Subject: Painting robot arm on a pedestal

We are a small firm that builds spray cells to order, each for a single customer. We want a robot arm of our own for them: three axes, on a pedestal, carrying an automatic spray gun in an upright plane while a conveyor or spindle moves the work. We expect to build 60 a year.

The gun's mount has to follow an upright stroke from 700 to 1,900 mm above the floor, 900 mm to the side of the pedestal's middle, with the gun level throughout. It must hold 0.6 m/s over the whole stroke and come back to a taught point within 2 mm. Some lines run to the left of the pedestal and some to the right, and the same machine must serve both. The payload is 10 kg with the gun and its holder, centred within 100 mm of the last axis. Tools bolt to an ISO 9409-1-50-4-M6 face.

The booth is zone 2 for solvent vapour and zone 22 for dust. Overspray must not get at the robot's wiring, and the outside is wiped with thinner. If power fails, the gun may not drop more than 20 mm. The robot must be ready to spray within 10 minutes of switching on.

Our cabinet stands outside the booth on 220 V single phase. It gives the arm 48 V DC through a slow 32 A fuse, and talks to it over CAN. Clean compressed air arrives in an 8 mm tube, and our fittings are G1/4. The gun's paint and air hoses are ours to fit.

The pedestal must fit on 750 mm square. It may be anchored to the concrete, which can be 20 mm out of level across the footprint. The machine comes in on a pallet truck and may weigh 150 kg. Our fitters must reach any electronics in it on site without taking the arm apart.

The designer's answer:

**An upright stroke beside a column**

The work does the third dimension, so the gun only needs a plane: two axes to place it and one to keep it level. I make all three axes horizontal and parallel, square to the column's front.

With the shoulder 1,355 mm up, near the middle of the stroke, the farthest point is its lower end, 900 mm out and 655 down, or 1,113 mm from the shoulder. An arm of just that length would be straight there, and its joint speeds would run away. I take 695 mm for the upper arm and 543 for the forearm, 1,238 together. At the lower end the elbow is still bent 52°, and 0.6 m/s asks 57°/s of the shoulder and 75°/s of the elbow. I set their top speeds at 75 and 96°/s. The wrist gets 180°/s. Ranges of ±120° from upright, ±150° from straight and ±180° serve both sides of the pedestal.

The forearm lies beside the upper arm, so that it can fold past it. It could go on the outside, away from the column, or on the inside. Outside, upper arm, forearm and payload would tilt the shoulder bearing with about 80 N m. Inside, their weights lie on both sides of the bearing and leave about 14. I choose inside. The price is that the forearm's centre plane runs only 3 mm in front of the column's face, so the forearm can hit the column. The controller must keep it out of that zone. A fitter who teaches points beside the column could still be crushed there if that fails, so I specify a teaching mode for the cabinet: with the gate open, the arm moves at up to 250 mm/s, and only while he holds a three-position enabling switch. If he lets go or clenches it, all three motors lose their torque and the brakes close. The switch is to come with the robot, on its own lead from the cabinet, certified for zones 2 and 22. It isn't in the model yet, and there an open gate still cuts all torque, so the stop circuit must let the held switch bridge the gate.

**What each joint has to hold**

The worst static case is the arm straight and level. I estimate the upper arm at 13.9 kg and forearm with wrist at 9.5 kg.

- Shoulder: payload 10 × 9.81 × 1.238 = 121 N m, forearm about 93, upper arm about 49, so 263. A payload centred 100 mm further out makes it 273.
- Elbow: about 81, or 91 with that offset.
- Wrist: 10 × 9.81 × 0.1 = 10.

Driving the elbow by rods from a motor at the shoulder would take 2.0 kg of bought gear, motor and brake off the elbow. That saves 2.0 × 9.81 × 0.695 = 14 N m, and puts rod joints in the overspray. It isn't worth it. Nor are balancers, as the motor can hold the arm without them.

Each joint gets a cup-type strain wave gear, a frameless motor and a crossed roller bearing round a hollow middle. At the shoulder a size 32 gear, rated 137 N m, would fail, so it takes size 40 at 120:1, rated 294. Its motor gives 4.3 × 120 × 0.7 = 361 N m, so the gear is the limit. Reaching full speed in a quarter second takes an estimated 500 N m against a peak of 617. The elbow has size 32, 137 N m rated and 333 peak. The wrist has size 20, with 29 and 82 N m.

Spring-applied brakes sit on the motor shafts. The shoulder's 5 N m becomes 600 at the joint, the elbow's 2 becomes 200, and the wrist's 0.5 becomes 50.

Each joint has two encoders, one on the motor shaft and one on a tube that brings the output's angle back to the rear. A 19-bit step is 0.0007°, or 0.015 mm at full reach, so gear and links will decide the repeatability.

At the shoulder and elbow, a dog on the output flange meets a polyurethane buffer two degrees past the software limit. I estimate 19 kN on the shoulder's buffer at full speed. That force goes through steel parts into the housing, and leaves the gear only the motor's inertia to stop.

**Electrics in solvent vapour**

Flameproof housings would need thick walls and a long flame path at every turning joint, on an arm whose weight I'm counting. There is clean air, so I pressurise column and arm as one room. The column alone holds 2.89 × 2.14 × 11.1 dm = 69 litres, the whole about 88. I plan for 70 l/min, and the flow switch makes at 60, so eight minutes gives at least 480 litres, or more than five changes. The air leaves its tube at the wrist and flows back to an exhaust valve low on the column. A flow switch and a pressure switch report to the cabinet.

Motor leads from the cabinet would mean six phase wires, plus brake and encoder leads, through the shoulder and elbow. With a drive board at each joint, five lines are enough: 48 V, 0 V, earth, a bus cable and the purge tube, in an 11 mm bundle. The shoulder and elbow tubes have 18 mm bores with PTFE sleeves. The shoulder twists 1.13 m of bundle by 120°, or 106° a metre, and the elbow 0.86 m by 150°, or 174° a metre. I specify torsion cable for 360° a metre.

All axes at rated torque and full speed give 706 W; through 70 % gears that is 21 A at 48 V, about 25 with motor losses. Peaks near 50 A are short, and the slow fuse should carry them.

**Sixty a year**

The links are hollow, curved and different from each other, which suits sand casting in A356, machined mainly at the joints. The upper arm tapers to about 108 mm outside and 97 inside. Even the whole end stop torque of the shoulder, 19 kN × 60.5 mm = 1,150 N m, would give only 27 MPa there, and A356 yields at about 80 even as cast. Three spigots with radial screws join castings end to end, and rubber bands cover the screws.

Joint parts are round and must run true, so they are turned: 6061 for housings, 42CrMo4 for hubs, flanges, shafts and the two stop-carrying caps.

The stand is S235, laser cut, folded and welded. The column is a closed box of 3 mm sheet, 295 × 220 mm. The shoulder's peak torque tilts its top by 617,000 × 1,110 / (210,000 × 40.2 million) = 0.00008 rad, or 0.1 mm at full reach. The head is bolted on, so that the shoulder's seat can be milled after welding on a piece that fits a machine. The base plate is 15 mm thick.

The weight alone resists tipping with 124 × 9.81 × 0.275 = 335 N m. A 617 N m stop exceeds that, so the feet must be anchored. With the moving arm's pull at shoulder height added, I estimate 1 kN of uplift a foot, and up to twice that if the arm hits its end stop. I buy feet rated for 5.

**Putting it together and getting back in**

Each drive is built on the bench and bolted in whole. The harness is made up beforehand and drawn through as each link goes on. Its power plugs part into single poles to pass the tubes. The shoulder's board is behind the head cover with 18 screws, the elbow's behind a cover with six, the wrist's behind a cap with three. Changing the shoulder's output seal or bearing still means taking the arm off.

**Check against the brief**

- Stroke, both sides: met, 1,238 mm of reach for 1,113 needed, and at most 103 of 120° at the shoulder.
- 0.6 m/s: met at the joints, with 75 of 96°/s at the worst end. A level stroke at shoulder height is slower beyond about 1,000 mm from the pedestal's middle, because the elbow limits it.
- 10 kg: met on the stroke, where the payload is at most 1.0 m out: 98 + 75 + 49 = 222 of 294 N m. At full reach, 273 rests on estimated masses, so it isn't shown until the castings are weighed. The 21 N m left are 1.7 kg at full reach, so heavy paint hoses must hang from the booth, not from the arm.
- Tool face: met, with four M6 threads on a 50 mm circle.
- 2 mm repeatability: to be tested.
- 20 mm drop: from standstill I expect about 5 mm if the brakes close in 30 ms, to be tested on the first robot. On a downstroke at 0.6 m/s it is missed: the gun runs 18 mm in those 30 ms, and then still has to stop. The cabinet's 48 V needs a reserve, so that the motors can stop the arm at once and the brakes only hold it; stopping within 20 mm takes at least 0.6² / (2 × 0.02) = 9 m/s², and whether gears and feet bear that has to be worked out before release. The model still lacks this reserve.
- Zones 2 and 22: to be tested, with leaks, purge flow and earth.
- Overspray and wiping: the robot's wiring is all inside. Shaft seals, O-rings, gaskets and bands are FKM, but the plugs over the access holes are TPE, and the stop buffers, which the joints' open gaps expose to the booth, are polyurethane. FKM itself swells in the ketones and esters of many thinners. The buyer must still name his thinner before I settle these materials; their life in it is to be tested.
- Ready in 10 minutes: 8 as designed; the purge flow behind it is to be tested.
- Supply: met at rated load, 25 of 32 A; the fuse's behaviour at peaks is to be tested. CAN and air: met, by an M12 socket and a G1/4 inlet for the 8 mm tube.
- Footprint: met, 650 of 750 mm over the foot pads.
- Floor 20 mm out of level: met by the M20 studs, with 55 mm of travel down and 82 up.
- Mass: met. The specified mass is 124 kg; my sum of the pieces is nearer 132, of 150 allowed. For the pallet truck it fits an 800 mm pallet.
- Access to electronics: met, with all three boards behind screwed covers.
- 60 a year: met, with no process that needs a larger series.

design.py (build123d, millimetres) builds the pieces and their assembly, and ends with product, the parts list, where each made piece names the folder of its shop programs. Its other words: bodies: what moves as one, the first standing still; joins: how the copies of a body hold; joints: a tree, each at 0 in the pose drawn; couples: gears, screws, belts and cables; cables: drawn only; order: each copy with the way it comes from, and how far; show: about six seconds of the product at work; stands: false if it is held, hung or bolted down; mounted: what a wall, door or bench holds; yearly: how many are made in a year; spec: the ratings, loads, sizes and flows of such a product; drives: what moves each axis; tools: tool points with their payload; unit: two parts of one bought reducer or screw; tolerances: datums, sizes and fits that matter, by piece. Part 1 of 4:

FILE: design.py
"""Three-axis painting robot on a pedestal. Millimetres, degrees, grams."""

from collections import defaultdict
from dataclasses import dataclass
from functools import cache
from itertools import accumulate
from math import atan2, ceil, cos, degrees, dist, hypot, radians, sin, sqrt, tan

from build123d import *


# ---------------------------------------------------------------- skeleton
REACH = 1238
UPPER_ARM = 695
FOREARM = REACH - UPPER_ARM
SHOULDER_HEIGHT = 1355
A1_POSE, A2_POSE, A3_POSE = 46.5, -110, -6  # above level, from straight, from square
A1_RANGE, A2_RANGE, A3_RANGE = 120, 150, 180  # each way from upright, straight and square
PAYLOAD = 10  # kg

# ---------------------------------------------------------------- fits and small standard sizes
PLAY = 0.04  # off a pilot that goes into a turned or ground bore
MOUNT_PLAY = 0.1  # off a pilot that goes into a milled bore, and off a bearing cap's
SPIGOT_PLAY = 0.15  # off the spigots between two castings
SLEEVE_GRIP = 0.1  # the diameter of a PTFE sleeve, or of a knurl, over its hole
DOWEL_GRIP, DOWEL_PLAY = 0.03, 0.1  # a dowel's hole under it where it is pressed in, and over it where it slips in
NIP = 0.3  # a crossed roller bearing stands so far out of its seats, so that the screws clamp its rings at their least width too
BOND = 0.05  # glue gap on a diameter
SLIP = 0.02  # off a seat on which an encoder ring slides, and over a hub dowel
LEAD_IN = 0.5
SHEET_BREAK, CAST_BREAK = 0.3, 0.5  # on the cut edges of the stand, and the milled ones of the forearm: these pieces are too large to tumble
STOCK = 2.5  # left on a casting wherever it is machined
SKIM = 1  # left on a plate that is faced after welding
CORD, RING_GROOVE_W, RING_GROOVE_H = 1.5, 1.9, 1.15  # O-rings, 23 % squeeze
DRILL_POINT, HSS_POINT = 140, 118
PITCH = {2: 0.4, 2.5: 0.45, 3: 0.5, 4: 0.7, 5: 0.8, 6: 1, 8: 1.25, 20: 2.5}
CLEARANCE = {2: 2.4, 2.5: 2.9, 3: 3.4, 4: 4.5, 5: 5.5, 6: 6.6, 8: 9}
COUNTERBORE = {3: 6, 4: 7.5, 5: 9.5, 6: 11, 8: 14}
CAP_HEAD = {2: (3.8, 1.5), 2.5: (4.5, 2), 3: (5.5, 2.5), 4: (7, 3), 5: (8.5, 4), 6: (10, 5), 8: (13, 6)}  # ISO 4762: head, key
SUNK_HEAD, SUNK_BELOW = 2.24, 0.3  # ISO 10642 head over thread diameter; its depth under the face
CAP, SUNK, BUTTON = "ISO4762", "ISO10642", "ISO7380"
SCREW_NAMES = {CAP: "Cap screw", SUNK: "Countersunk screw", BUTTON: "Button screw"}

# ---------------------------------------------------------------- stand
PLATE, PLATE_T, PLATE_Z, PLATE_CORNER = 610, 15, 115, 5
FOOT_SPAN, FOOT_M, FOOT_STUD, FOOT_D, FOOT_H, FOOT_RIM, FOOT_BALL, FOOT_HEX = 550, 20, 170, 100, 42, 7, 25, (24, 10)
FOOT_PAD_H, FOOT_NECK, FOOT_HEAD = 22, 12, (20, 2, 7)  # the head that holds the stud in its pad: diameter, from, to
ANCHOR_D, ANCHOR_R = 11, 38  # two holes in each pad for M10 floor anchors, both outside the base plate's edges
NUT_AF, NUT_H = 30, 18  # ISO 4032 M20
COLUMN_W, COLUMN_D, SEAM_Z = 295, 220, 1240
SHEET, BEND_R, WELD_GAP = 3, 4, 0.2
COLUMN_Z = PLATE_Z + PLATE_T
COLUMN_H = SEAM_Z - COLUMN_Z
INSIDE_W, INSIDE_D = COLUMN_W - 2 * SHEET, COLUMN_D - 2 * SHEET
FRONT = -COLUMN_D / 2
FLANGE_T, FLOOR_T, WINDOW = 10, 12, (170, 130)  # column flange, head floor and the harness's way through both
HEAD_BOLTS = [(x, y) for x in (-112, 112) for y in (-60, -5, 50)]
HEAD_DOWELS = [(-112, -32.5), (112, 22.5)]
HEAD_SEAL, HEAD_CORD, HEAD_GROOVE = (264, 192, 20), 5, (6, 3.9)  # an O-ring round the bolts; its 1.1 of squeeze takes up the warp of the welded flange and floor
HEAD_H, HEAD_R = 230, 205
HEAD_CENTRE = (COLUMN_D / 2 - HEAD_R, HEAD_H - HEAD_R)  # y, z of the rounded back
COVER_T, GASKET_T, GASKET_GAP = 2, 2.5, 2
SPONGE_T, SPONGE_GAP = 6, 4  # the head's gasket: squeezed 25 to 42 % on a seat that strays 0.5 each way
SEAT_R = HEAD_R - COVER_T - SPONGE_GAP
COVER_W, COVER_EDGE = INSIDE_W - 1, 0.5
COVER_ROW, COVER_RIB = (5, 65), (4, 19)  # the cover's screws: count and pitch at top and bottom, count and degrees on each rib
COVER_SHOULDER, COVER_HEAD, COVER_ENGAGED, COVER_HOLE = 5, (10, 2), 6, 6.5  # they are M4 shoulder screws, which seat on the steel and so set the gap
MOUNT_T, MOUNT_W = 15, 280  # shoulder plate, behind its milled seat
MOUNT_BACK = FRONT + SHEET + SKIM + MOUNT_T
RIB_T, RIB_BORDER = 12, 28
RIB_X = (INSIDE_W - WELD_GAP) / 2 - RIB_T
PANEL, PANEL_T, PANEL_Z, PANEL_WINDOW, PANEL_SCREWS = (180, 130), 10, 130, (136, 86), (158, 108)  # connector plate
CLINCH_D, CLINCH_SHANK, CLINCH_GRIP, CLINCH_L = 8.7, 6.4, 1.4, 9.8
PORTS = {  # x, y on the connector plate; thread, pitch
    "Power socket": (45, -22, 20, 1.5),
    "Signal socket": (45, 18, 16, 1.5),
    "Switch socket": (-45, 18, 16, 1.5),  # it, both switches and their leads are intrinsically safe, and keep 50 from the pins of the other two sockets
    "Purge inlet": (-12, 18, 13.157, 1.337),  # G1/4
    "Pressure switch": (-15, -22, 13.157, 1.337),
    "Exhaust valve": (-45, -22, 13.157, 1.337),
}
EARTH_AT = (16, -22)  # the earth screw on the connector plate


# ---------------------------------------------------------------- drives
class LARGE:
    """What the shoulder and elbow drives share behind the gear."""

    name = "Large"
    tube, tube_bore, tube_seat, tube_ring = 22, 18, 21.5, 20
    shaft_bore, seat, ring_seat = 24, 35, 30
    tube_seal, tube_bearing, tube_bearing_name = (22, 28, 4), (20, 27, 4), "6704"  # between rotor shaft and cable tube
    bearing, bearing_name, bearing_grams = (40, 52, 7), "6808", (15, 18)
    lip, wall, boss, spring = 2, 9, 60, (51.6, 46.5, 0.5, 2.4, 3.9)  # spring: wave washer's diameters, strip, working and free height
    key, key_depth = (5, 10), 3
    clip, clip_groove, clip_band, clip_lug = 1.5, 33, 3.9, 5.6  # DIN 471
    brake_d, brake_bore, brake_pcd, brake_m, brake_hub = 86, 48, 76, 4, 12
    ring, reader, reader_screw, reader_m, reader_lead = 49, (18.5, 33), 30, 2.5, 29
    post_angle, reader_angles = 0, (65, 270)  # the motor's reader, the output's
    lead_r, lead_angles = 41, {"motor encoder": 90, "output encoder": 277, "brake": 72}  # the sockets under the board's rim
    board_d, board_bore, board_flat = 92, 21, None
    sockets = {  # kind, x, y, angle, on the underside
        "motor": ("Motor plug", 42 * cos(radians(30)), -21, -30, False),
        "power rim": ("Power angle plug", 42 * cos(radians(30)), 21, 30, False),
        "power centre": ("Power plug", -26, 0, 0, False),
        "bus rim": ("Bus plug", 12, 22, 0, False),
        "bus centre": ("Bus plug", -16, -22, 0, False),
    }


class SMALL:
    name = "Small"
    tube, tube_bore, tube_seat, tube_ring = 10, 7, 9.5, 9
    shaft_bore, seat, ring_seat = 11, 18, 17
    tube_seal, tube_bearing, tube_bearing_name = (10, 14, 3), (9, 14, 4.5), "679"
    bearing, bearing_name, bearing_grams = (20, 32, 7), "6804", (8, 11)
    lip, wall, boss, spring = 1.5, 10, 35.5, (31.6, 26.4, 0.4, 1.6, 2.2)
    key, key_depth = (3, 8), 1.8
    clip, clip_groove, clip_band, clip_lug = 1.2, 17, 2.4, 3.9
    brake_d, brake_bore, brake_pcd, brake_m, brake_hub = 58, 27, 49, 3, 10
    ring, reader, reader_screw, reader_m, reader_lead = 29, (12, 21), 19, 2, 18
    post_angle, reader_angles = 60, (65, 235)
    lead_r, lead_angles = 27.5, {"motor encoder": 90, "output encoder": 236, "brake": 115}
    board_d, board_bore, board_flat = 68, 0, 27
    sockets = {
        "motor": ("Small motor plug", 16, -10, 0, False),
        "power rim": ("Small power plug", 16, 10, 0, False),
        "bus rim": ("Bus plug", 4, 3.5, 0, False),
    }


PIN_DRILL = {"Power plug": 2.6, "Power angle plug": 2.6, "Motor plug": 2.6, "Small power plug": 1.4, "Small motor plug": 1.4}
POLES = {"Power plug": 2, "Power angle plug": 2, "Motor plug": 3, "Small power plug": 2, "Small motor plug": 3}  # of the plugs that take single wires
ANGLED = {"Power angle plug": 5, "Motor plug": 5, "Lead plug": 1, "Brake plug": 1.5}  # plugs that go in from the side; their pins stand so far behind their middle
PLUGS = {  # length along the wires' row, depth, mated height, pitch
    "Power plug": (15, 8, 14, 7),
    "Power angle plug": (15, 16, 8, 7),
    "Motor plug": (22, 16, 8, 7),
    "Small power plug": (8, 5.5, 10, 3.5),
    "Small motor plug": (11.5, 5.5, 10, 3.5),
    "Bus plug": (13.3, 4.3, 7.3, 1.25),  # JST GH
    "Lead plug": (8, 6.3, 3, 1),  # JST SH
    "Brake plug": (5.8, 7.2, 4.4, 1.25),  # JST GH
}
ENCODER_PLATE_T, RING_H, RING_T, RING_GAP = 5, 5.5, 2, 0.3  # each ring is slid up to a feeler gauge under its reader, and locked there
RING_HUB, RING_SCREW, RING_SCREW_ANGLE = 3, 2, 165  # the wall of a ring's hub, and its set screw
READER_ARC, READER_SCREWS, READER_PLUG, READER_POST = 90, 38, 25, 6  # three angles, one length
BOARD_T, BOARD_POST, BOARD_M, POST_STUD = 1.6, 15, 3, 4
GROMMET = (10, 24, 2)  # bore, 1 under the bundle; diameter and thickness of its lips
GEAR_SCREWS, CUP_SCREWS, SHIM_T = 12, 8, 0.2  # the friction shim under the cup
MAGNET_OUT, AIR_GAP = 2, 0.6
STOP_GAP, STOP_OVER, DOG_FILLET = 1, 2, 6.5  # lug and dog end so far from the face opposite; degrees past the controller's range; the dog's root
CAP_DOWEL_L, CAP_DOWEL_DEPTH = 16, 8.5
TOOL_EARTH = (20, 150)  # radius and angle of the earth screw on the wrist's encoder plate
WRIST_EARTH_ANGLE, WRIST_EARTH_FLAT = 35, (0.5, 17.5)  # the earth screw on the wrist's motor housing; depth and length of its flat
NOTCH_ANGLE, NOTCH_CLEAR, NOTCH_R = -30, 2, 3.5  # the notch for the phase leads, the room round them, and its corners
PHASE_STEP, PHASE_SLANT = 11.5, 55  # in the notch the leads step so far outward, at that angle, to pass the brake
VENT_ANGLES, FRONT_VENT, REAR_VENT = ((30, 150, 270), (90, 210)), (13, 7.5), 6.5  # before and behind the stator; diameter and depth; diameter. IEC 60079-2 asks 6.3
RACE_SHIM, RACE_SHIM_NIP = 0.2, 0.03  # the room for the shim under the wrist's bearing cap; the shim is picked to the bearing's width, so much thicker


def stacked(j):
    """Works out where each part of a drive lies along its axis. z = 0 is the mounting face, and the output points to -z."""
    r = j.rear
    j.race0 = j.nose + j.spigot
    j.race1 = j.race0 + j.race[2]
    j.hub0 = j.race0 + j.spigot
    j.cup0 = j.race1 + j.hub_t
    j.cup1 = j.cup0 + j.boss_t
    j.gear0 = j.cup0 + j.cup_drop
    j.gear1 = j.gear0 + j.gear_w
    j.cam0, j.cam1 = j.gear0 - 3, j.gear1 + 1
    j.cap0 = j.nose - j.cap_t
    j.cap1 = j.nose - NIP if j.stop_angle else j.nose
    j.rim1 = j.cap0 - j.rim_gap
    j.rim0 = j.rim1 - j.rim_t
    j.lug0 = j.rim1 + STOP_GAP if j.stop_angle else j.cap0
    j.dog1 = j.cap0 - STOP_GAP if j.stop_angle else j.rim1
    j.shield1 = j.gear1 + j.shield_t
    j.collar1 = j.shield1 + 3
    j.spring0 = j.cam1 + r.lip
    j.front0 = j.spring0 + r.spring[3]
    j.front1 = j.front0 + r.bearing[2]
    j.stack0 = max(j.front1 + 1 + MAGNET_OUT, j.shield1 + 1.5 + j.coil_out)
    j.stack1 = j.stack0 + j.stack
    j.wall0 = j.stack1 + j.coil_out + 2.5
    j.brake0 = j.wall0 + r.wall
    j.rear0 = j.brake0 - r.bearing[2]  # the fixed bearing: brake and brake hub hold its rings, so the gear's thrust can't shift the encoder
    j.plate0 = j.brake0 + j.brake_l
    j.plate1 = j.plate0 + ENCODER_PLATE_T
    j.ring0 = j.plate1 - RING_GAP - RING_T
    j.tail1 = j.ring0 - 1
    j.tail0 = j.tail1 - r.tube_bearing[2]
    j.shaft0 = j.cam0 - r.clip - 2.1
    j.board0 = j.plate1 + BOARD_POST
    j.board1 = j.board0 + BOARD_T
    j.coil_bore, j.coil_d = j.gap_d + 2.6, j.motor_d - 2 * j.stack_rim
    j.coil_r = (j.coil_bore + j.coil_d) / 4
    return j


@stacked
class A1:
    name, rear, speed = "A1", LARGE, 75
    size, ratio, rated, peak, gear_grams = 40, 120, 294, 617, (850, 340, 400)
    gear_d, gear_w, gear_pcd, gear_m, gear_l, teeth_d, cup_room = 135, 17, 120, 6, 40, 101.6, 105
    cup_drop, boss_d, boss_t, boss_bore, cup_pcd, cup_m, cup_l, washer_t = 28.6, 64, 8.5, 32, 50, 6, 22, 3
    race, race_pitch, race_kn, race_grams, seal = (80, 120, 16), 99, 42.1, (298, 402), (90, 100, 7)
    motor_d, stack, coil_out, gap_d, rotor_bore, stack_rim, slots, poles = 100, 30, 6, 75, 62, 2.5, 24, 28  # the 100 x 15 frame with a double stack
    torque, motor_peak, amps, wire, motor_grams = 4.3, 12, 17.2, 2.6, (760, 290)
    barrel, shield_t, brake_torque, brake_watts, brake_l, brake_grams = 108, 7, 5, 12, 25, (630, 130)
    nose, nose_d, spigot, hub_t, collar = -67, 146, 3, 5, 146
    base_d, base_t, base_cone = 200, 48, (14, 166, 40)  # the cone: height of its foot, diameter and height of its top
    mount, mount_seat, mount_dowel = (182, 8, 0, 8, 20), 12, (8, 16, -22.5)  # screws: circle, count, phase, M, length; dowel: d, length, angle
    cap_t, cap_screws, cap_dowel = 9, (133, 8, 0, 5, 14), (6, 67.5)  # two dowels: d, angle
    rim_gap, rim_t, rim_d, pilot, dish, web, hub_screws = 24, 15, 146, 106, 79, 10, (63, 8, 22.5, 8, 22)
    hub_dowels = (68, 6, 16, 0)  # two: circle, d, length, angle
    link, link_t, link_dowel, exit_angle = (122, 8, 0, 8, 18), 10, (8, 16, 22.5), -22.5  # the harness leaves between two link screws
    stop_angle, buffer, buffer_r = A1_RANGE + STOP_OVER, (22, 30, 21), 60.5  # the buffer's width, thickness and height, and the radius of its middle


@stacked
class A2:
    name, rear, speed = "A2", LARGE, 96
    size, ratio, rated, peak, gear_grams = 32, 100, 137, 333, (445, 178, 200)
    gear_d, gear_w, gear_pcd, gear_m, gear_l, teeth_d, cup_room = 110, 14, 100, 5, 35, 81.28, 84
    cup_drop, boss_d, boss_t, boss_bore, cup_pcd, cup_m, cup_l, washer_t = 23.8, 52, 6.8, 26, 40, 5, 20, 3
    race, race_pitch, race_kn, race_grams, seal = (60, 90, 13), 74, 24.3, (127, 173), (70, 78, 5)
    motor_d, stack, coil_out, gap_d, rotor_bore, stack_rim, slots, poles = 85, 23, 5.5, 63, 51, 2.2, 18, 20
    torque, motor_peak, amps, wire, motor_grams = 2.4, 6.7, 10.5, 2, (464, 191)
    barrel, shield_t, brake_torque, brake_watts, brake_l, brake_grams = 91, 6, 2, 12, 16, (370, 120)
    nose, nose_d, spigot, hub_t, collar = -50, 112, 3, 4, 114
    base_d, base_t, base_cone = 134, 8, None
    mount, mount_seat, mount_dowel = (124, 12, 15, 4, 12), 3.8, (4, 12, 180)
    cap_t, cap_screws, cap_dowel = 8, (101, 8, 22.5, 4, 12), (5, 90)
    rim_gap, rim_t, rim_d, pilot, dish, web, hub_screws = 20, 12, 112, 80, 60, 8, (47, 8, 22.5, 6, 16)
    hub_dowels = (52, 4, 10, 0)
    link, link_t, link_dowel = (94, 6, 30, 6, 14), 8, (8, 16, 180)
    stop_angle, buffer, buffer_r = A2_RANGE + STOP_OVER, (16, 12, 17), 48


@stacked
class A3:
    name, rear, speed = "A3", SMALL, 180
    size, ratio, rated, peak, gear_grams = 20, 100, 40, 82, (130, 56, 70)
    gear_d, gear_w, gear_pcd, gear_m, gear_l, teeth_d, cup_room = 70, 7.5, 62, 3, 20, 50.8, 55
    cup_drop, boss_d, boss_t, boss_bore, cup_pcd, cup_m, cup_l, washer_t = 21.3, 32, 4.3, 16, 24, 3, 12, 3
    race, race_pitch, race_kn, race_grams, seal = (40, 65, 10), 52, 10.6, (67, 93), (50, 60, 5)
    motor_d, stack, coil_out, gap_d, rotor_bore, stack_rim, slots, poles = 50, 14, 4, 35, 26, 1.6, 18, 20
    torque, motor_peak, amps, wire, motor_grams = 0.42, 1.2, 4.4, 1.4, (114, 49)
    barrel, shield_t, brake_torque, brake_watts, brake_l, brake_grams = 56, 4, 0.5, 8, 14, (165, 35)
    nose, nose_d, spigot, hub_t, collar = -10, 92, 2.5, 3, 74
    base_d, base_t, base_cone = 92, 10, None
    mount, mount_seat, mount_dowel = (83, 12, 15, 3, 18), base_t, (3, 12, 30)  # the heads pass through the bearing cap, and bear on the housing
    cap_t, cap_screws = 6, (83, 6, 0, 3, 10)
    rim_gap, rim_t, rim_d, pilot, dish, web, hub_screws = 2, 12, 63, 31.5, None, 8, (23, 8, 22.5, 4, 16)  # their heads lie inside the centring bore
    hub_dowels = (33, 4, 10, 11)
    link, link_t, link_dowel, stop_angle = (50, 4, 45, 6, 16), 10, (6, 12, 0), None  # ISO 9409-1-50-4-M6


GEAR_EFFICIENCY = 0.7
PILOT_H, ROOT_R = 5, 0.5
CLIP_BORE, CLIP_T, CLIP_W, CLIP_TAB, CLIP_POST, HEAD_CLIP_POST = 10.4, 1.5, 10, 12, 10, 100  # harness clips, screwed shut on the 11 mm bundle
GUIDE_BORE, GUIDE_W, GUIDE_T, GUIDE_ARM, GUIDE_FOOT, GUIDE_PITCH = 16, 26, 6, 28, 6, 14  # harness guides, in whose eye the bundle turns freely


# ---------------------------------------------------------------- links
class SHOULDER:
    """A right-angle bend: a ball where the axes cross, a barrel toward the drive (+z) and a socket for the upper arm (+x)."""

    drive, centre = A1, 180  # from the drive's mounting face
    r, r_arm, fan, wall, room_arm = 82, 87, (100, 100), 6, 80
    end, land, land_l, bore, bore_l, band = 135, 174, 17, 162, 22, 19
    screws, screw_m, screw_l, spigot_bore = 12, 6, 16, 142


class ELBOW:
    drive, centre = A2, 103
    r, r_arm, fan, wall, room_arm = 65, 64.5, (72, 72), 6, 55.5
    end, land, land_l, bore, bore_l, band = 88, 126, 15, 115, 17, 16
    screws, screw_m, screw_l, spigot_bore = 12, 5, 14, 97


class FORE:
    """The forearm's root is the same kind of bend, with its barrel toward -z."""

    drive, centre = A2, 70
    r, r_arm, fan, wall, room_arm = 66, 62.5, (75, 68), 5.5, 57
    end, land, land_l, bore, bore_l, band = FOREARM - 76, 88, 13, 77, 15, 14
    screws, screw_m, screw_l, spigot_bore = 8, 4, 12, 60


JOINT_GAP, BAND_T, BAND_STRETCH = 1, 3, 2.4
PLUG_L, PLUG_BOSS, PLUG_BELOW, SPOT_FACE = 8, 4, 3, 2
PLUG_SEAT, PLUG_HEAD, PLUG_KNOB = 2, 1.5, 4  # a plug's seat over its hole's diameter, its head's thickness, and the knob that it is drawn by
GUIDE_PAD = (67, 8)  # in the elbow bend: x of the harness guide's seat, and z of its screws
ARM_ROOT, ARM_TIP, ARM_WALL = (138, 166), (108, 575), 5.5  # diameter and station at each end of the upper arm's taper
FOREARM_TIP = 87
FOREARM_PAD, FOREARM_BORE_L = 20, 27
LID_HEIGHT, LID_TILT = -16, 28  # the elbow cover's joint face: above the forearm's plane, and its slope
LID_OPENING = ((-8, 56), (98, 38))  # two circles along that face: centre, radius
LID_SCREWS = [(u, side * v) for u, v in ((-37, 50), (45, 50), (121, 33)) for side in (-1, 1)]
LID_EARTH = [(83, 36), (83, -36)]  # two more lugs in the opening, for the earth wires from the shoulder and to the wrist
LID_WALL, LID_FOOT, LID_RIM, LID_LUG = 4, 4, 12, 6.5
LID_POCKET, LID_BOSS = 10.5, 15  # widths of the pocket for each screw, and of the boss that it is milled into
WRIST_D, WRIST_L, WRIST_CENTRE, WRIST_ROOM, WRIST_PAD = 92, 92, 38, 79, 16
NECK_D, NECK_ROOM = 70, 57
CAP_SEAT, CAP_SEAT_L, CAP_ROOM, CAP_END, CAP_TOP_D, CAP_POST = 83, 7, 77, 2.5, 83, 22  # wrist cap
CAP_GAP, BONDED_SEAL = 0.4, (7.5, 3.6, 1)  # the cap seats on its standoffs, not on the housing

# ---------------------------------------------------------------- tool
DISC_D = 132
SHELF_L, SHELF_H, SHELF_T, SHELF_X, SHELF_SCREW = 128, 36, 8, 3, 44
GUN_X, GUN_Y, GUN_T = (-72, SHELF_X - SHELF_T / 2), (28, 116), 45  # the gun's body on the disc
GUN_AXIS, GUN_RING, GUN_TIP = -48, (42, 136), 150
GUN_AIR = (72, 86)  # G1/8 for trigger air and atomising air
GUN_SCREWS, GUN_SEAT = [(-17, 44), (-38, 39)], 38
GUN_FAN, GUN_FAN_D = (-50, 100), 10  # the sunk screw that sets the fan air

# ---------------------------------------------------------------- harness
WIRE_D, WRIST_WIRE_D, BUS_D, AIR_D, LEAD_D, TOOL_WIRE_D = 3.2, 2.2, 4, 6, 1.5, 1.2
BUNDLE = [(2.5, 0), (3.9, 139), (3.9, 188), (3.9, 90), (3.5, 247)]  # radius and angle of purge tube, 48 V, 0 V, earth and bus cable, packed in 11 mm
HEAD_ARCH, LOOP_DROP = 50, 400  # behind A1 the bundle bends down at that radius, and hangs in a loop so far under the axis


# ================================================================ modelling helpers
UP = (Align.CENTER, Align.CENTER, Align.MIN)
FLIP = Rot(180, 0, 0)


class R(float):
    """Marks a corner of a section as rounded, not chamfered."""


def section(*corners, plane=Plane.XZ):
    """Half a turned piece. A corner is (diameter, z), with a chamfer or R(radius) as its third entry."""
    with BuildSketch(plane) as half:
        Polygon(*[(d / 2, z) for d, z, *_ in corners], align=None)
        for d, z, *edge in corners:
            if edge:
                corner = half.vertices().sort_by_distance((d / 2, z, 0))[0]
                (fillet if isinstance(edge[0], R) else chamfer)(corner, edge[0])
    return half.sketch


def ring_section(bore, d, z0, z1, edge=LEAD_IN):
    return section((bore, z0, edge), (d, z0, edge), (d, z1, edge), (bore, z1, edge))


def polar(radius, angle):
    return radius * cos(radians(angle)), radius * sin(radians(angle))


def circle_of(d, count, phase=0):
    return [polar(d / 2, phase + 360 * k / count) for k in range(count)]


def facing(points, z, way):
    """Places on the level z from which a drill or screw goes along way * Z."""
    return [Pos(x, y, z) * (FLIP if way > 0 else Location()) for x, y in points]


def radial(d, count, axis):
    """Places round a diameter, each looking at the Z of axis."""
    return [axis * Rot(0, 0, 360 * (k + 0.5) / count) * Pos(d / 2, 0, 0) * Rot(0, 90, 0) for k in range(count)]


@dataclass
class Holes:
    """Like holes, each drilled along the -Z of its place."""

    name: str
    places: list
    d: float
    depth: float
    through: bool = True
    tap: float = 0
    pitch: float = 0
    tap_depth: float = 0
    ream: bool = False
    bore: float = 0
    bore_depth: float = 0
    sink: float = 0
    point: float = DRILL_POINT

    @property
    def drilled(self):
        return round(self.d - 0.1 * self.ream, 1)

    def cutter(self):
        pilot = self.drilled
        end = self.depth + (0.5 if self.through else self.ream)
        point = 0 if self.through else pilot / 2 / tan(radians(self.point / 2))
        if self.through:
            steps = [(self.tap or self.d, end)]
        elif self.tap or self.ream:
            full = self.tap_depth or self.depth
            steps = [(self.tap or self.d, full), (pilot, full), (pilot, end)]
        else:
            steps = [(self.d, end)]
        top = steps[0][0]
        if self.bore:
            mouth = [(self.bore, -0.5), (self.bore, self.bore_depth), (top, self.bore_depth)]
        elif self.sink:
            mouth = [(self.sink + 1, -0.5), (top, (self.sink - top) / 2)]
        else:
            mouth = [(top, -0.5)]
        with BuildPart() as cutter:
            revolve(section((0, 0.5), *[(d, -z) for d, z in mouth + steps], (0, -end - point)), Axis.Z)
        return cutter.part


def drill(patterns):
    for holes in patterns:
        cutter = holes.cutter()
        add([place * cutter for place in holes.places], mode=Mode.SUBTRACT)


def break_edges(thickness):
    """Chamfers both sides of every cut through a sheet."""
    cuts = [face for face in faces() if 2 * face.area < thickness * sum(edge.length for edge in face.edges())]
    chamfer([edge for face in cuts for edge in face.edges() if edge.length > thickness + SHEET_BREAK], SHEET_BREAK)


def tap_drill(m, pitch):
    return round(m - pitch + 0.01, 1)


def tapped(name, places, m, engaged=None, through=None):
    """Tapped right through that thickness, or blind for a screw that goes in so far."""
    pitch = PITCH[m]
    if through:
        return Holes(name, places, tap_drill(m, pitch), through, tap=m, pitch=pitch)
    thread = ceil(2 * (engaged + 1.5 * pitch)) / 2
    return Holes(name, places, tap_drill(m, pitch), thread + round(1.5 * pitch + 0.15, 1), False, m, pitch, thread)


def dowelled(name, places, d, depth, through=True, fit=DOWEL_PLAY):
    return Holes(name, places, round(d + fit, 2), depth, through, ream=True)


def countersunk(name, places, m, depth):
    return Holes(name, places, CLEARANCE[m], depth, sink=round(SUNK_HEAD * m + 2 * SUNK_BELOW, 2))


@dataclass
class Screws:
    """Screws along Z, whose heads bear at seat and whose threads begin at face."""

    name: str
    points: list
    m: float
    length: float
    seat: float
    face: float
    kind: str = CAP

    @property
    def way(self):
        return 1 if self.face > self.seat else -1

    @property
    def places(self):
        return facing(self.points, self.seat, self.way)

    def threads(self, through=None):
        return tapped(self.name, facing(self.points, self.face, self.way), self.m, self.length - abs(self.face - self.seat), through)

    def clearance(self, z0=None, z1=None):
        """Their holes through a piece from z0 to z1, counterbored where it rises over the seat."""
        z0, z1 = self.seat if z0 is None else z0, self.face if z1 is None else z1
        sunk = max((self.seat - z0) * self.way, 0)
        return Holes(self.name, facing(self.points, z0, self.way), CLEARANCE[self.m], abs(z1 - z0), bore=COUNTERBORE[self.m] if sunk else 0, bore_depth=sunk)


def screw_circle(name, pattern, seat, face, kind=CAP):
    d, count, phase, m, length = pattern
    return Screws(name, circle_of(d, count, phase), m, length, seat, face, kind)


def ring_recess(d, z, way, depth=RING_GROOVE_H):
    """Corners of an O-ring's recess in the mouth of the bore d, which runs from z along way."""
    return [(d, z + way * depth, 0.3), (d + 2 * RING_GROOVE_W, z + way * depth), (d + 2 * RING_GROOVE_W, z)]


def ring_groove(d, z):
    """Corners of an O-ring's groove round the pilot d."""
    root, half = d - 2 * RING_GROOVE_H, 1
    return [(d, z - half), (root, z - half), (root, z + half), (d, z + half)]


# ================================================================ drives: screw patterns
def mount_screws(j):
    return screw_circle("mounting screws", j.mount, -j.mount_seat, 0)


def cap_screws(j):
    return screw_circle("bearing cap screws", j.cap_screws, j.cap0 + j.cap_screws[3] + 0.2, j.nose)


def hub_screws(j):
    return screw_circle("hub screws", j.hub_screws, j.hub0 - j.web, j.hub0)


def cup_screws(j):
    return screw_circle("flexspline screws", (j.cup_pcd, CUP_SCREWS, 0, j.cup_m, j.cup_l), j.cup1 + j.washer_t, j.cup0)


def gear_screws(j):
    return screw_circle("circular spline screws", (j.gear_pcd, GEAR_SCREWS, 15, j.gear_m, j.gear_l), j.shield1 + j.shield_t, j.gear0)


def link_screws(j):
    sunk = j.dish is None
    return screw_circle("link screws", j.link, j.rim0 - j.link_t + SUNK_BELOW * sunk, j.rim0, SUNK if sunk else CAP)


def brake_screws(j):
    r = j.rear
    length = next(n for n in (25, 30, 35) if n >= j.brake_l + ENCODER_PLATE_T + 1.25 * r.brake_m)
    return screw_circle("brake screws", (r.brake_pcd, 3, r.post_angle + 60, r.brake_m, length), j.plate1, j.brake0)


def post_points(r):
    return circle_of(r.brake_pcd, 3, r.post_angle)


def reader_points(r, angle):
    return [polar(r.reader_screw, angle + side * READER_SCREWS) for side in (-1, 1)]


def mount_dowel_point(j):
    return [polar(j.mount[0] / 2, j.mount_dowel[2])]


def link_dowel_point(j):
    return [polar(j.link[0] / 2, j.link_dowel[2])]


def cap_dowel_points(j):
    return circle_of(j.cap_screws[0], 2, j.cap_dowel[1])


def hub_dowel_points(j):
    return circle_of(j.hub_dowels[0], 2, j.hub_dowels[3])


def buffer_angle(j):
    """From the middle of the lug, or of the dog, to the middle of a buffer that lies on its flank."""
    return (180 - j.stop_angle) / 2


def lug_apex(j):
    """Lug and dog are wedges about +x, whose flanks would meet so far from the axis."""
    return j.buffer[1] / 2 / sin(radians(buffer_angle(j)))


def track_sketch(j, neck=0):
    """What is milled from a ring to leave a lug, or from a disc, down to the diameter neck, to leave a dog."""
    apex, (x, y) = lug_apex(j), polar(j.rim_d, buffer_angle(j))
    with BuildSketch() as track:
        Circle(j.rim_d / 2 + 1)
        Polygon((apex, 0), (apex + x, -y), (apex + x, y), align=None, mode=Mode.SUBTRACT)
        if neck:
            Circle(neck / 2, mode=Mode.SUBTRACT)
            fillet(track.vertices().sort_by_distance((0, 0, 0))[:2], DOG_FILLET)
    return track.sketch


def post_radius(j):
    """The middle of the output flange's pilot, on which the standoffs for the clip and the earth screw stand."""
    return (j.dish + j.pilot) / 4


def clip_point(j):
    return sqrt(post_radius(j) ** 2 - CLIP_TAB**2), CLIP_TAB


def flange_posts(j):
    """The clip's standoff, and opposite it the one that earths the upper arm."""
    return [Rot(0, 0, j.exit_angle) * Pos(x, y, j.rim0 - PILOT_H) * Rot(0, 180, 0) for x, y in (clip_point(j), (-post_radius(j), 0))]


def board_sockets(r):
    """Every plug on a drive board. Those of the encoders and the brake lie under its rim, and are plugged from the side with the board in place."""
    return r.sockets | {name: ("Brake plug" if name == "brake" else "Lead plug", *polar(r.lead_r, angle), angle, True) for name, angle in r.lead_angles.items()}


def phase_pitch(j):
    return PLUGS[j.rear.sockets["motor"][0]][3]


def lead_notch(j):
    """From the axis to its back wall, its width, and the level of its floor."""
    return j.coil_r - j.wire / 2 - NOTCH_CLEAR, ceil(2 * phase_pitch(j) + j.wire + 2 * NOTCH_CLEAR), j.wall0 - 1


WRIST_EARTH = Rot(0, 0, WRIST_EARTH_ANGLE) * Pos(A3.barrel / 2 - WRIST_EARTH_FLAT[0], 0, (A3.wall0 + A3.brake0) / 2) * Rot(0, 90, 0)


# ================================================================ drives: made pieces
def gear_housing_section(j):
    if j.base_cone:
        foot, top_d, top = j.base_cone
        base = [(j.nose_d, j.nose, LEAD_IN), (j.nose_d, -j.base_t), (top_d, -j.base_t, 1), (top_d, -top, R(15)), (j.base_d, -foot, R(8))]
    elif j.nose_d < j.base_d:
        base = [(j.nose_d, j.nose, LEAD_IN), (j.nose_d, -j.base_t), (j.base_d, -j.base_t, 0.3)]
    else:
        base = [(j.base_d, j.nose, LEAD_IN)]
    return section(*ring_recess(j.race[1], j.nose, 1, j.cap1 + RING_GROOVE_H - j.nose), *base, (j.base_d, 0, 0.3), (j.collar - MOUNT_PLAY, 0), (j.collar - MOUNT_PLAY, j.collar1, LEAD_IN),
                   (j.gear_d, j.collar1, LEAD_IN), (j.gear_d, j.gear0), (j.cup_room, j.gear0, LEAD_IN), (j.cup_room, j.race1, LEAD_IN), (j.race[1], j.race1))


def gear_housing_holes(j):
    d, length, _ = j.mount_dowel
    dowel = dowelled("mounting dowel", facing(mount_dowel_point(j), 0, -1), d, length / 2 if j.base_cone else j.base_t, not j.base_cone)
    cap = [dowelled("bearing cap dowels", facing(cap_dowel_points(j), j.nose, 1), j.cap_dowel[0], CAP_DOWEL_DEPTH, False, -DOWEL_GRIP)] if j.stop_angle else []
    return [mount_screws(j).clearance(-j.base_t), cap_screws(j).threads(None if j.nose_d < j.base_d else j.base_t), gear_screws(j).threads(), dowel, *cap]


@cache
def make_gear_housing(j):
    with BuildPart() as housing:
        revolve(gear_housing_section(j), Axis.Z)
        drill(gear_housing_holes(j))
    return housing.part


def lug_bore(j):
    return j.seal[1] + 2


def dog_neck(j):
    return j.seal[0] + 2


def cap_lip(j):
    return j.race_pitch + 4


def bearing_cap_section(j):
    """The steel caps bear on the bearing's ring alone. The wrist's, of aluminium, lies flat on its housing, and nips the ring through a shim."""
    _, seal_d, seal_w = j.seal
    lip, floor, end = cap_lip(j), j.cap0 + seal_w + 0.3, j.race0 if j.stop_angle else j.race0 - RACE_SHIM
    if j.stop_angle:
        front = [(lug_bore(j), j.cap0), (lug_bore(j), j.lug0, 0.3), (j.nose_d, j.lug0, LEAD_IN)]
        back = [(lip, j.race0 - 1), (seal_d - 4, j.race0 - 1, 0.3), (seal_d - 4, floor, 0.3)]
    else:
        front, back = [(j.nose_d, j.cap0, LEAD_IN)], [(lip, floor, 0.3)]
    return section((seal_d, j.cap0, LEAD_IN), *front, (j.nose_d, j.cap1, 0.3), (j.race[1] - MOUNT_PLAY, j.cap1), (j.race[1] - MOUNT_PLAY, end, LEAD_IN), (lip, end, 0.3), *back, (seal_d, floor))


def bearing_cap_holes(j):
    if j.stop_angle:
        return [cap_screws(j).clearance(j.lug0), dowelled("dowels", facing(cap_dowel_points(j), j.cap0, 1), j.cap_dowel[0], j.cap_t)]
    return [cap_screws(j).clearance(j.lug0), Holes("heads of the mounting screws", facing(mount_screws(j).points, j.cap0, 1), COUNTERBORE[j.mount[3]], j.cap_t)]


@cache
def make_bearing_cap(j):
    with BuildPart() as cap:
        revolve(bearing_cap_section(j), Axis.Z)
        if j.stop_angle:  # what is left of the ring is the stop's lug
            extrude(Plane.XY.offset(j.rim1) * track_sketch(j), j.rim_gap, mode=Mode.SUBTRACT)
        drill(bearing_cap_holes(j))
    return cap.part


def tube_foot(j):
    return j.hub0 + 2


def output_hub_section(j):
    r, face, pilot_end = j.rear, j.cup0 - SHIM_T, j.cup0 + j.boss_t - 1
    return section((r.tube_bore, j.hub0, 0.3), (j.race[0], j.hub0, LEAD_IN), (j.race[0], j.race1), (j.seal[0] - 2, j.race1, 0.3), (j.seal[0] - 2, face, 0.3),
                   (j.boss_bore - PLAY, face), (j.boss_bore - PLAY, pilot_end, LEAD_IN), (r.tube_seat, pilot_end, LEAD_IN), (r.tube_seat, tube_foot(j)), (r.tube_bore, tube_foot(j)))


def output_hub_holes(j):
    _, d, length, _ = j.hub_dowels
    return [hub_screws(j).threads(j.cup0 - j.hub0), tapped("flexspline screws", facing(cup_screws(j).points, j.hub0, 1), j.cup_m, through=j.cup0 - j.hub0),
            dowelled("hub dowels", facing(hub_dowel_points(j), j.hub0, 1), d, length / 2, False, -DOWEL_GRIP)]


@cache
def make_output_hub(j):
    with BuildPart() as hub:
        revolve(output_hub_section(j), Axis.Z)
        drill(output_hub_holes(j))
    return hub.part


def output_flange_lands(j):
    """Diameter, from and to of the seal's track, the pilot in the bearing and the pilot for the link."""
    lands = [(j.seal[0], j.dog1 + ROOT_R, j.race0), (j.race[0] - PLAY, j.race0 + ROOT_R, j.hub0 - NIP)]
    return lands + [(j.pilot - MOUNT_PLAY, j.rim0 - PILOT_H, j.rim0 - ROOT_R)] if j.dish else lands


def tool_recess(j):
    """Diameter, from and to of the tool's centring bore."""
    return j.pilot, j.rim0, j.hub0 - j.web - ROOT_R


def output_flange_section(j):
    bore, root, floor = j.rear.tube_bore, R(ROOT_R), j.hub0 - j.web
    if j.dish:
        top = j.rim0 - PILOT_H
        front = [(bore, floor, 1), (j.dish, floor, root), (j.dish, top, 1), (j.pilot - MOUNT_PLAY, top, LEAD_IN), (j.pilot - MOUNT_PLAY, j.rim0, root)]
    else:
        front = [(bore, floor, LEAD_IN), (j.pilot, floor, root), (j.pilot, j.rim0, LEAD_IN)]  # ISO 9409-1: 31.5 H7
    return section(*front, (j.rim_d, j.rim0, LEAD_IN), (j.rim_d, j.dog1, LEAD_IN), (j.seal[0], j.dog1, root), (j.seal[0], j.race0, 1),
                   (j.race[0] - PLAY, j.race0, root), (j.race[0] - PLAY, j.hub0 - NIP, LEAD_IN), (bore, j.hub0 - NIP, 0.3))


def output_flange_holes(j):
    """Those from the link's side, and last the hub dowels' from the other."""
    (d, length, _), (_, hub_d, hub_l, _), dowel = j.link_dowel, j.hub_dowels, facing(link_dowel_point(j), j.rim0, 1)
    screws = [hub_screws(j).clearance(), link_screws(j).threads()]
    hub = dowelled("hub dowels", facing(hub_dowel_points(j), j.hub0 - NIP, -1), hub_d, j.web - NIP if j.dish else hub_l / 2, bool(j.dish), SLIP)
    if j is A1:
        screws.append(tapped("standoffs", flange_posts(j), 4, post_stud(4)))
    if j.dish:
        return [*screws, dowelled("link dowel", dowel, d, length / 2, False, -DOWEL_GRIP), hub]
    return [*screws, dowelled("tool dowel", dowel, d, length / 2 + 0.5, False, 0), hub]  # ISO 9409-1: 6 H7


@cache
def make_output_flange(j):
    with BuildPart() as flange:
        revolve(output_flange_section(j), Axis.Z)
        if j.stop_angle:  # what is left of the rim's back is the stop's dog
            extrude(Plane.XY.offset(j.rim1) * track_sketch(j, dog_neck(j)), j.rim_gap, mode=Mode.SUBTRACT)
        drill(output_flange_holes(j))
    return flange.part


def cup_washer_section(j):
    return ring_section(j.boss_bore - 2, j.boss_d, j.cup1, j.cup1 + j.washer_t, 0.3)


def cup_washer_holes(j):
    return [cup_screws(j).clearance(z1=j.cup1)]


@cache
def make_cup_washer(j):
    with BuildPart() as washer:
        revolve(cup_washer_section(j), Axis.Z)
        drill(cup_washer_holes(j))
    return washer.part


def cable_tube_lands(j):
    """Diameter, from and to of what is ground: the length over which the grease seal slides on and runs, and the seat for the tube's bearing and its encoder ring."""
    r, tail = j.rear, j.tail0 - 1
    return [(r.tube, j.cup1, tail - 2), (r.tube_ring - SLIP / 2, tail, j.ring0 + READER_POST + RING_H)]


def tube_seal_track(j):
    """From and to of the band under the seal's lip: 52 HRC, plunge ground to Ra 0.4."""
    return j.shaft0 - 2, j.shaft0 + j.rear.tube_seal[2] + 2


def cable_tube_section(j):
    r, ((d, shoulder, ramp), (seat, tail, end)) = j.rear, cable_tube_lands(j)
    return section((r.tube_bore, tube_foot(j), 0.3), (r.tube_seat - BOND, tube_foot(j), 0.3), (r.tube_seat - BOND, shoulder), (d, shoulder), (d, ramp), (seat, tail), (seat, end, 0.3), (r.tube_bore, end, 0.3))


@cache
def make_cable_tube(j):
    with BuildPart() as tube:
        revolve(cable_tube_section(j), Axis.Z)
    return tube.part


def bearing_shield_section(j):
    r, d = j.rear, j.gear_d - PLAY
    lip, relief = r.bearing[1] - 4, j.cup_room - 1
    return section((lip, j.cam1, 0.3), (relief, j.cam1), (relief, j.gear1), (d, j.gear1, LEAD_IN), *ring_groove(d, j.gear1 + j.shield_t / 2), (d, j.shield1, 0.3),
                   (r.boss, j.shield1), (r.boss, j.front1, 0.3), (r.bearing[1], j.front1, LEAD_IN), (r.bearing[1], j.spring0), (lip, j.spring0))


def bearing_shield_holes(j):
    return [gear_screws(j).clearance(j.shield1, j.gear1)]


@cache
def make_bearing_shield(j):
    with BuildPart() as shield:
        revolve(bearing_shield_section(j), Axis.Z)
        drill(bearing_shield_holes(j))
    return shield.part


def motor_housing_section(j):
    r, d, bore = j.rear, j.gear_d - PLAY, j.motor_d + BOND
    coils, lip = j.coil_d + 2, r.bearing[1] - 4
    return section((bore, j.shield1, LEAD_IN), (d, j.shield1, LEAD_IN), (d, gear_screws(j).seat, 0.3), (j.barrel, gear_screws(j).seat), (j.barrel, j.brake0, LEAD_IN),
                   (r.bearing[1], j.brake0, LEAD_IN), (r.bearing[1], j.rear0), (lip, j.rear0), (lip, j.wall0, 0.3), (coils, j.wall0), (coils, j.stack1), (bore, j.stack1))


def motor_housing_holes(j):
    return [gear_screws(j).clearance(z1=j.shield1), brake_screws(j).threads(LARGE.wall if j.rear is LARGE else None)]


def motor_vents(j):
    """The purge reaches both ends of the winding. The front vents go through the flange, half under the barrel, and so open both to the bore and to the outside."""
    front = facing([polar(j.barrel / 2 + LEAD_IN, angle) for angle in VENT_ANGLES[0]], j.shield1, 1)
    rear = [Rot(0, 0, angle) * Pos(j.barrel / 2, 0, j.wall0 - REAR_VENT / 2 - 0.25) * Rot(0, 90, 0) for angle in VENT_ANGLES[1]]
    return [Holes("front vents", front, *FRONT_VENT, through=False, point=HSS_POINT), Holes("rear vents", rear, REAR_VENT, (j.barrel - j.coil_d) / 2)]


def wrist_earth_hole():
    return tapped("earth screw", [WRIST_EARTH], 3, 5)


@cache
def make_motor_housing(j):
    """The phase leads stand on the end of the winding, and go straight through the notch as the stator slides in. They are laid outward before the brake goes on."""
    back, width, floor = lead_notch(j)
    with BuildPart() as housing:
        revolve(motor_housing_section(j), Axis.Z)
        with BuildSketch(Plane.XY.offset(floor)):
            with Locations(Rot(0, 0, NOTCH_ANGLE) * Pos(back + j.barrel / 4, 0)):
                RectangleRounded(j.barrel / 2, width, NOTCH_R)
        extrude(amount=j.brake0 - floor, mode=Mode.SUBTRACT)
        drill(motor_housing_holes(j))
        if j.rear is LARGE:
            drill(motor_vents(j))
        else:
            depth, length = WRIST_EARTH_FLAT
            with Locations(Rot(0, 0, WRIST_EARTH_ANGLE) * Pos(j.barrel / 2, 0, j.brake0)):
                Box(2 * depth, j.barrel, 2 * length, mode=Mode.SUBTRACT)
            drill([wrist_earth_hole()])
    return housing.part


def clip_grooves(j):
    """From and to, of the circlip grooves before the wave generator and behind the brake hub."""
    r, behind = j.rear, j.brake0 + j.rear.brake_hub
    return [(j.cam0 - r.clip - 0.1, j.cam0), (behind, behind + r.clip + 0.1)]


def key_stations(j):
    return [(j.cam0 + j.cam1) / 2, j.brake0 + j.rear.brake_hub / 2]


def rotor_journals(j):
    """Diameter (k5), from and to. The rear one ends just inside its bearing, so that the brake hub bears on the ring."""
    d = j.rear.bearing[0] + 0.01
    return [(d, j.cam1, j.front1), (d, j.rear0, j.brake0 - 0.2)]


def rotor_shaft_section(j):
    r, seat, rotor = j.rear, j.rear.seat - PLAY / 2, j.rotor_bore - BOND
    (journal, _, journal_end), shoulder, ring = rotor_journals(j)[1], r.bearing[0] + 3, r.ring_seat - SLIP
    front, back = ([(seat, z0), (r.clip_groove, z0), (r.clip_groove, z1), (seat, z1)] for z0, z1 in clip_grooves(j))
    start, end, rotor0, rotor1 = j.shaft0, j.ring0 + RING_H - 0.5, j.stack0 - MAGNET_OUT, j.stack1 + MAGNET_OUT
    (_, seal_d, seal_w), tail_d = r.tube_seal, r.tube_bearing[1] - 0.01
    bore = [(tail_d, end, 0.3), (tail_d, j.tail0), (r.shaft_bore, j.tail0), (r.shaft_bore, start + seal_w + 0.3), (seal_d, start + seal_w + 0.3), (seal_d, start, LEAD_IN)]
    return section((seat, start, LEAD_IN), *front, (seat, j.cam1), (journal, j.cam1, 0.3), (journal, j.front1), (shoulder, j.front1), (shoulder, rotor0),
                   (rotor, rotor0, LEAD_IN), (rotor, rotor1), (j.rotor_bore + 3, rotor1), (j.rotor_bore + 3, rotor1 + 3, LEAD_IN), (shoulder, rotor1 + 3), (shoulder, j.rear0),
                   (journal, j.rear0), (journal, journal_end, 0.3), (seat, journal_end), *back, (seat, j.tail1 - 1), (ring, j.tail1), (ring, end, 0.3), *bore)


@cache
def make_rotor_shaft(j):
    r = j.rear
    with BuildPart() as shaft:
        revolve(rotor_shaft_section(j), Axis.Z)
        with BuildSketch(Plane.YZ.offset(r.seat / 2 - r.key_depth)):  # DIN 6885 keyways
            with Locations([(0, z) for z in key_stations(j)]):
                SlotOverall(r.key[1], r.key[0], rotation=90)
        extrude(amount=r.key_depth, mode=Mode.SUBTRACT)
    return shaft.part


def encoder_plate_sketch(r):
    with BuildSketch() as flat:
        Circle(r.brake_d / 2)
        Circle(r.ring / 2 + 1.5, mode=Mode.SUBTRACT)
    return flat.sketch


def encoder_plate_holes(r):
    def top(points):
        return facing(points, ENCODER_PLATE_T, -1)

    readers = [p for angle in r.reader_angles for p in reader_points(r, angle)]
    earth = [polar(*TOOL_EARTH)] if r is SMALL else []
    return [Holes("brake screws", top(circle_of(r.brake_pcd, 3, r.post_angle + 60)), r.brake_m + 0.2, ENCODER_PLATE_T),  # a close fit, which centres the plate
            tapped("board posts", top(post_points(r) + earth), BOARD_M, through=ENCODER_PLATE_T), tapped("readers", top(readers), r.reader_m, through=ENCODER_PLATE_T)]


@cache
def make_encoder_plate(r):
    with BuildPart() as plate:
        extrude(encoder_plate_sketch(r), ENCODER_PLATE_T)
        drill(encoder_plate_holes(r))
    return plate.part

@cache
def make_drive_board(r):
    with BuildPart() as board:
        with BuildSketch():
            Circle(r.board_d / 2)
            if r.board_bore:
                Circle(r.board_bore / 2, mode=Mode.SUBTRACT)
            if r.board_flat:  # the harness passes here
                with Locations((r.board_flat, 0)):
                    Rectangle(r.board_d, r.board_d, align=(Align.MIN, Align.CENTER), mode=Mode.SUBTRACT)
            with Locations(post_points(r)):
                Circle(BOARD_M / 2 + 0.1, mode=Mode.SUBTRACT)
            for kind, x, y, angle, _ in r.sockets.values():
                if kind in PIN_DRILL:
                    with Locations(Pos(x, y) * Rot(0, 0, angle) * Pos(-ANGLED.get(kind, 0), 0)):
                        with GridLocations(0, PLUGS[kind][3], 1, POLES[kind]):
                            Circle(PIN_DRILL[kind] / 2, mode=Mode.SUBTRACT)
        extrude(amount=BOARD_T)
    return board.part


# ================================================================ drives: bought units
@cache
def make_circular_spline(j):
    with BuildPart() as spline:
        revolve(ring_section(1.002 * j.teeth_d, j.gear_d, j.gear0, j.gear1), Axis.Z)
        drill([gear_screws(j).clearance(j.gear1, j.gear0)])
    return spline.part


@cache
def make_flexspline(j):
    d, t = 0.993 * j.teeth_d, 0.012 * j.teeth_d
    with BuildPart() as cup:
        revolve(section((j.boss_bore, j.cup0, LEAD_IN), (j.boss_d, j.cup0), (j.boss_d, j.cup0 + 1.5 * t), (d - t, j.cup0 + 1.5 * t, R(3 * t)), (d - t, j.gear0 - t), (d, j.gear0), (d, j.gear1),
                        (d - 3 * t, j.gear1), (d - 3 * t, j.cup0 + 2.5 * t, R(2 * t)), (j.boss_d, j.cup0 + 2.5 * t), (j.boss_d, j.cup1), (j.boss_bore, j.cup1)), Axis.Z)
        drill([cup_screws(j).clearance(j.cup1)])
    return cup.part


@cache
def make_friction_shim(j):
    """Diamond grit on both faces: with bare steel the cup's eight screws would slip under the peak torque."""
    with BuildPart() as shim:
        with BuildSketch(Plane.XY.offset(j.cup0)):
            Circle(j.boss_d / 2)
            Circle(j.boss_bore / 2 + 0.5, mode=Mode.SUBTRACT)
            with Locations(cup_screws(j).points):
                Circle(CLEARANCE[j.cup_m] / 2, mode=Mode.SUBTRACT)
        extrude(amount=-SHIM_T)
    return shim.part


def race_shim(j):
    return j.race[1] - 0.5, cap_lip(j), RACE_SHIM + RACE_SHIM_NIP


def keyway(r):
    Box(r.seat / 2 - r.key_depth + r.key[0] + 0.3, r.key[0], 500, align=(Align.MIN, Align.CENTER, Align.CENTER), mode=Mode.SUBTRACT)


@cache
def make_wave_generator(j):
    r, d, balls, ball = j.rear, 0.95 * j.teeth_d, 0.82 * j.teeth_d, 0.07 * j.teeth_d
    face, middle = j.gear1 - 0.3, j.gear1 - 0.3 - ball
    with BuildPart() as plug:
        revolve(section((r.seat, j.cam0, LEAD_IN), (r.seat + 9, j.cam0), (r.seat + 9, j.gear0), (d, j.gear0, LEAD_IN), (d, face), (balls + ball, face), (balls + ball, middle), (balls - ball, middle),
                        (balls - ball, face), (r.seat + 9, face), (r.seat + 9, j.cam1), (r.seat, j.cam1, LEAD_IN)), Axis.Z)
        keyway(r)
    return plug.part


def race_section(size, split, outer, corner=LEAD_IN):
    """A bearing's ring, inside or outside the diameter split. The row of balls or rollers goes with the outer ring, and runs in the inner ring's raceway."""
    bore, d, width = size
    edge, deep = split + (0.1 if outer else -0.1), (split - bore) / 3
    raceway = [(edge, 0), (edge, (width - deep) / 2), (edge - deep, width / 2), (edge, (width + deep) / 2), (edge, width)]
    back = d if outer else bore
    return section(*raceway, (back, width, corner), (back, 0, corner))


@cache
def make_roller_race(j, outer):
    with BuildPart() as ring:
        revolve(race_section(j.race, j.race_pitch, outer), Axis.Z)
    return ring.part


@cache
def make_ball_race(size, outer):
    bore, d, width = size
    seals = d - 0.37 * (d - bore)
    with BuildPart() as ring:
        revolve(race_section(size, bore + (d - bore) / 3, outer, (d - bore) / 24), Axis.Z)
        if outer:  # the two rubber seals lie below the faces
            for z in (-0.4, width - 0.6):
                revolve(section((0, z), (seals, z), (seals, z + 1), (0, z + 1)), Axis.Z, mode=Mode.SUBTRACT)
    return ring.part


@cache
def make_shaft_seal(size):
    """Its open side, at +z, faces the grease."""
    bore, d, w = size
    k = min(1, (d - bore) / 10)
    case, back, lip, heel = d - 2.6 * k, 1.5 * k, bore + 4 * k, bore + 1.5 * k
    with BuildPart() as seal:
        revolve(section((bore + 0.8 * k, 0), (d, 0, 0.3 * k), (d, w, LEAD_IN * k), (case, w), (case, back), (lip, back), (lip, w - 0.6 * k), (heel, w - 0.6 * k), (bore, w - 1.8 * k), (heel, 1.2 * k)), Axis.Z)
    return seal.part


@cache
def make_stator(j):
    with BuildPart() as stator:
        revolve(ring_section(j.gap_d, j.motor_d, j.stack0, j.stack1, 0.3), Axis.Z)
        revolve(ring_section(j.coil_bore, j.coil_d, j.stack0 - j.coil_out, j.stack1 + j.coil_out, 0.3 * j.coil_out), Axis.Z)  # end windings
        with Locations((0, 0, (j.stack0 + j.stack1) / 2)):
            with PolarLocations(j.gap_d / 2, j.slots):
                Box(2, 1.2, j.stack, mode=Mode.SUBTRACT)
    return stator.part


@cache
def make_rotor(j):
    d = j.gap_d - 2 * AIR_GAP
    with BuildPart() as rotor:
        revolve(ring_section(j.rotor_bore, d, j.stack0 - MAGNET_OUT, j.stack1 + MAGNET_OUT), Axis.Z)
        with PolarLocations(d / 2, j.poles):  # between the magnets
            Box(3, 0.5, 500, mode=Mode.SUBTRACT)
    return rotor.part


BRAKE_FLANGE, BRAKE_DISC, BRAKE_AIR = 2, 3, 0.2  # the air gap on each side of the released disc


@cache
def make_brake_body(j):
    r, z0 = j.rear, j.brake0 + BRAKE_FLANGE
    with BuildPart() as body:
        revolve(ring_section(r.brake_bore, r.brake_d, j.brake0, z0, 0.3), Axis.Z)
        revolve(ring_section(r.brake_bore, r.brake_d, z0 + BRAKE_DISC, j.plate0), Axis.Z)  # armature, springs and coil
        with Locations([(x, y, z0) for x, y in brake_screws(j).points]):
            Cylinder(r.brake_m / 2 + 1.5, BRAKE_DISC, align=UP)
        drill([brake_screws(j).clearance(j.plate0)])
    return body.part


@cache
def make_brake_disc(j):
    r, z0 = j.rear, j.brake0 + BRAKE_FLANGE
    with BuildPart() as disc:
        revolve(ring_section(r.seat, r.brake_bore - 2, j.brake0, j.brake0 + r.brake_hub), Axis.Z)
        revolve(ring_section(r.seat + 2, r.brake_pcd - r.brake_m - 5, z0 + BRAKE_AIR, z0 + BRAKE_DISC - BRAKE_AIR, 0.2), Axis.Z)
        keyway(r)
    return disc.part


RING_SCREW_Z = (RING_T + RING_H) / 2


@cache
def make_encoder_ring(r, bore):
    hub = bore + 2 * RING_HUB
    with BuildPart() as ring:
        revolve(section((bore, 0, 0.3), (r.ring, 0), (r.ring, RING_T, 0.3), (hub, RING_T), (hub, RING_H, 0.3), (bore, RING_H)), Axis.Z)
        with Locations(Pos(0, 0, RING_SCREW_Z) * Rot(0, 90, 0)):
            Cylinder(RING_SCREW / 2, hub, align=UP, mode=Mode.SUBTRACT)
    return ring.part


@cache
def make_encoder_reader(r):
    inner, outer = r.reader
    with BuildPart() as reader:
        revolve(Rot(0, 0, -READER_ARC / 2) * section((2 * inner, 0), (2 * outer, 0), (2 * outer, BOARD_T), (2 * inner, BOARD_T)), Axis.Z, READER_ARC)
        with Locations((r.reader_lead - 2, 0, BOARD_T)):
            Box(5, 5, 1, align=UP)  # its chip
        with Locations(Pos(*polar(r.reader_lead, READER_PLUG), BOARD_T) * Rot(0, 0, READER_PLUG)):
            Box(4, 3.5, 3, align=UP)  # its lead's plug
        with Locations(reader_points(r, 0)):
            Hole(CLEARANCE[r.reader_m] / 2)
    return reader.part


@cache
def make_wave_washer(r):
    d, bore, strip, high, _ = r.spring
    wave = (high - strip) / 2

    def rim(radius):
        return Edge.make_spline([(*polar(radius, a), wave + wave * cos(radians(3 * a))) for a in range(0, 360, 10)], periodic=True)

    with BuildPart() as washer:
        extrude(Face.make_surface_from_curves(rim(bore / 2), rim(d / 2)), amount=strip, dir=(0, 0, 1))
    return washer.part


@cache
def make_circlip(r):
    inner, band, lug = r.clip_groove / 2, r.clip_band, r.clip_lug
    with BuildPart() as clip:
        with BuildSketch():
            with Locations((0, 0.2 * band)):
                Circle(inner + 0.8 * band)
            Rectangle(2.7 * lug, inner + lug, align=(Align.CENTER, Align.MAX))
            Circle(inner + lug, mode=Mode.INTERSECT)
            Circle(inner, mode=Mode.SUBTRACT)
            Rectangle(0.9 * lug, 2 * inner, align=(Align.CENTER, Align.MAX), mode=Mode.SUBTRACT)
            with Locations([(side * 0.9 * lug, -sqrt((inner + lug / 2) ** 2 - (0.9 * lug) ** 2)) for side in (-1, 1)]):
                Circle(0.22 * lug, mode=Mode.SUBTRACT)  # for the pliers
        extrude(amount=r.clip)
    return clip.part


@cache
def make_key(r):
    with BuildPart() as key:
        with BuildSketch(Plane.YZ):
            SlotOverall(r.key[1], r.key[0], rotation=90)
        extrude(amount=r.key[0])
    return key.part


@cache
def make_buffer(j):
    """Neck, rim, cap and barrel wall it in at two fifths of squeeze, so that it can't be cut through."""
    with BuildPart() as buffer:
        Box(*j.buffer)
    return buffer.part


@cache
def make_sleeve(d, bore, length):
    with BuildPart() as sleeve:
        Cylinder(d / 2, length, align=UP)
        Hole(bore / 2)
    return sleeve.part


def liner_ends(j):
    """At the shoulder it runs on through the board, clear of it; at the elbow it ends under the board's grommet."""
    return j.hub0 - j.web - 1, round(j.board1 + 1 if j is A1 else j.board0 - 6)


def tube_liner(j):
    start, end = liner_ends(j)
    return j.rear.tube_bore + SLEEVE_GRIP, j.rear.tube_bore - 1.5, end - start


TUBE_PLUG_L, TUBE_PLUG_BARREL = 6, (3, 5)


@cache
def make_tube_plug():
    """Shuts the wrist's bore against the purge air, and takes the tool's earth wire in its barrel."""
    d, (barrel, length) = SMALL.tube_bore + SLEEVE_GRIP, TUBE_PLUG_BARREL
    with BuildPart() as plug:
        revolve(section((0, 0), (d, 0, 0.3), (d, TUBE_PLUG_L, LEAD_IN), (barrel, TUBE_PLUG_L), (barrel, TUBE_PLUG_L + length), (0, TUBE_PLUG_L + length)), Axis.Z)
    return plug.part


@cache
def make_board_grommet():
    """The board's bore squeezes it onto the bundle, on the forearm's side of the elbow, so that twist and pull don't reach the plugs."""
    (bore, d, lip), hole = GROMMET, LARGE.board_bore
    with BuildPart() as grommet:
        revolve(section((bore, -lip, 0.8), (d, -lip, 0.8), (d, 0), (hole, 0), (hole, BOARD_T), (d, BOARD_T), (d, BOARD_T + lip, 0.8), (bore, BOARD_T + lip, 0.8)), Axis.Z)
    return grommet.part
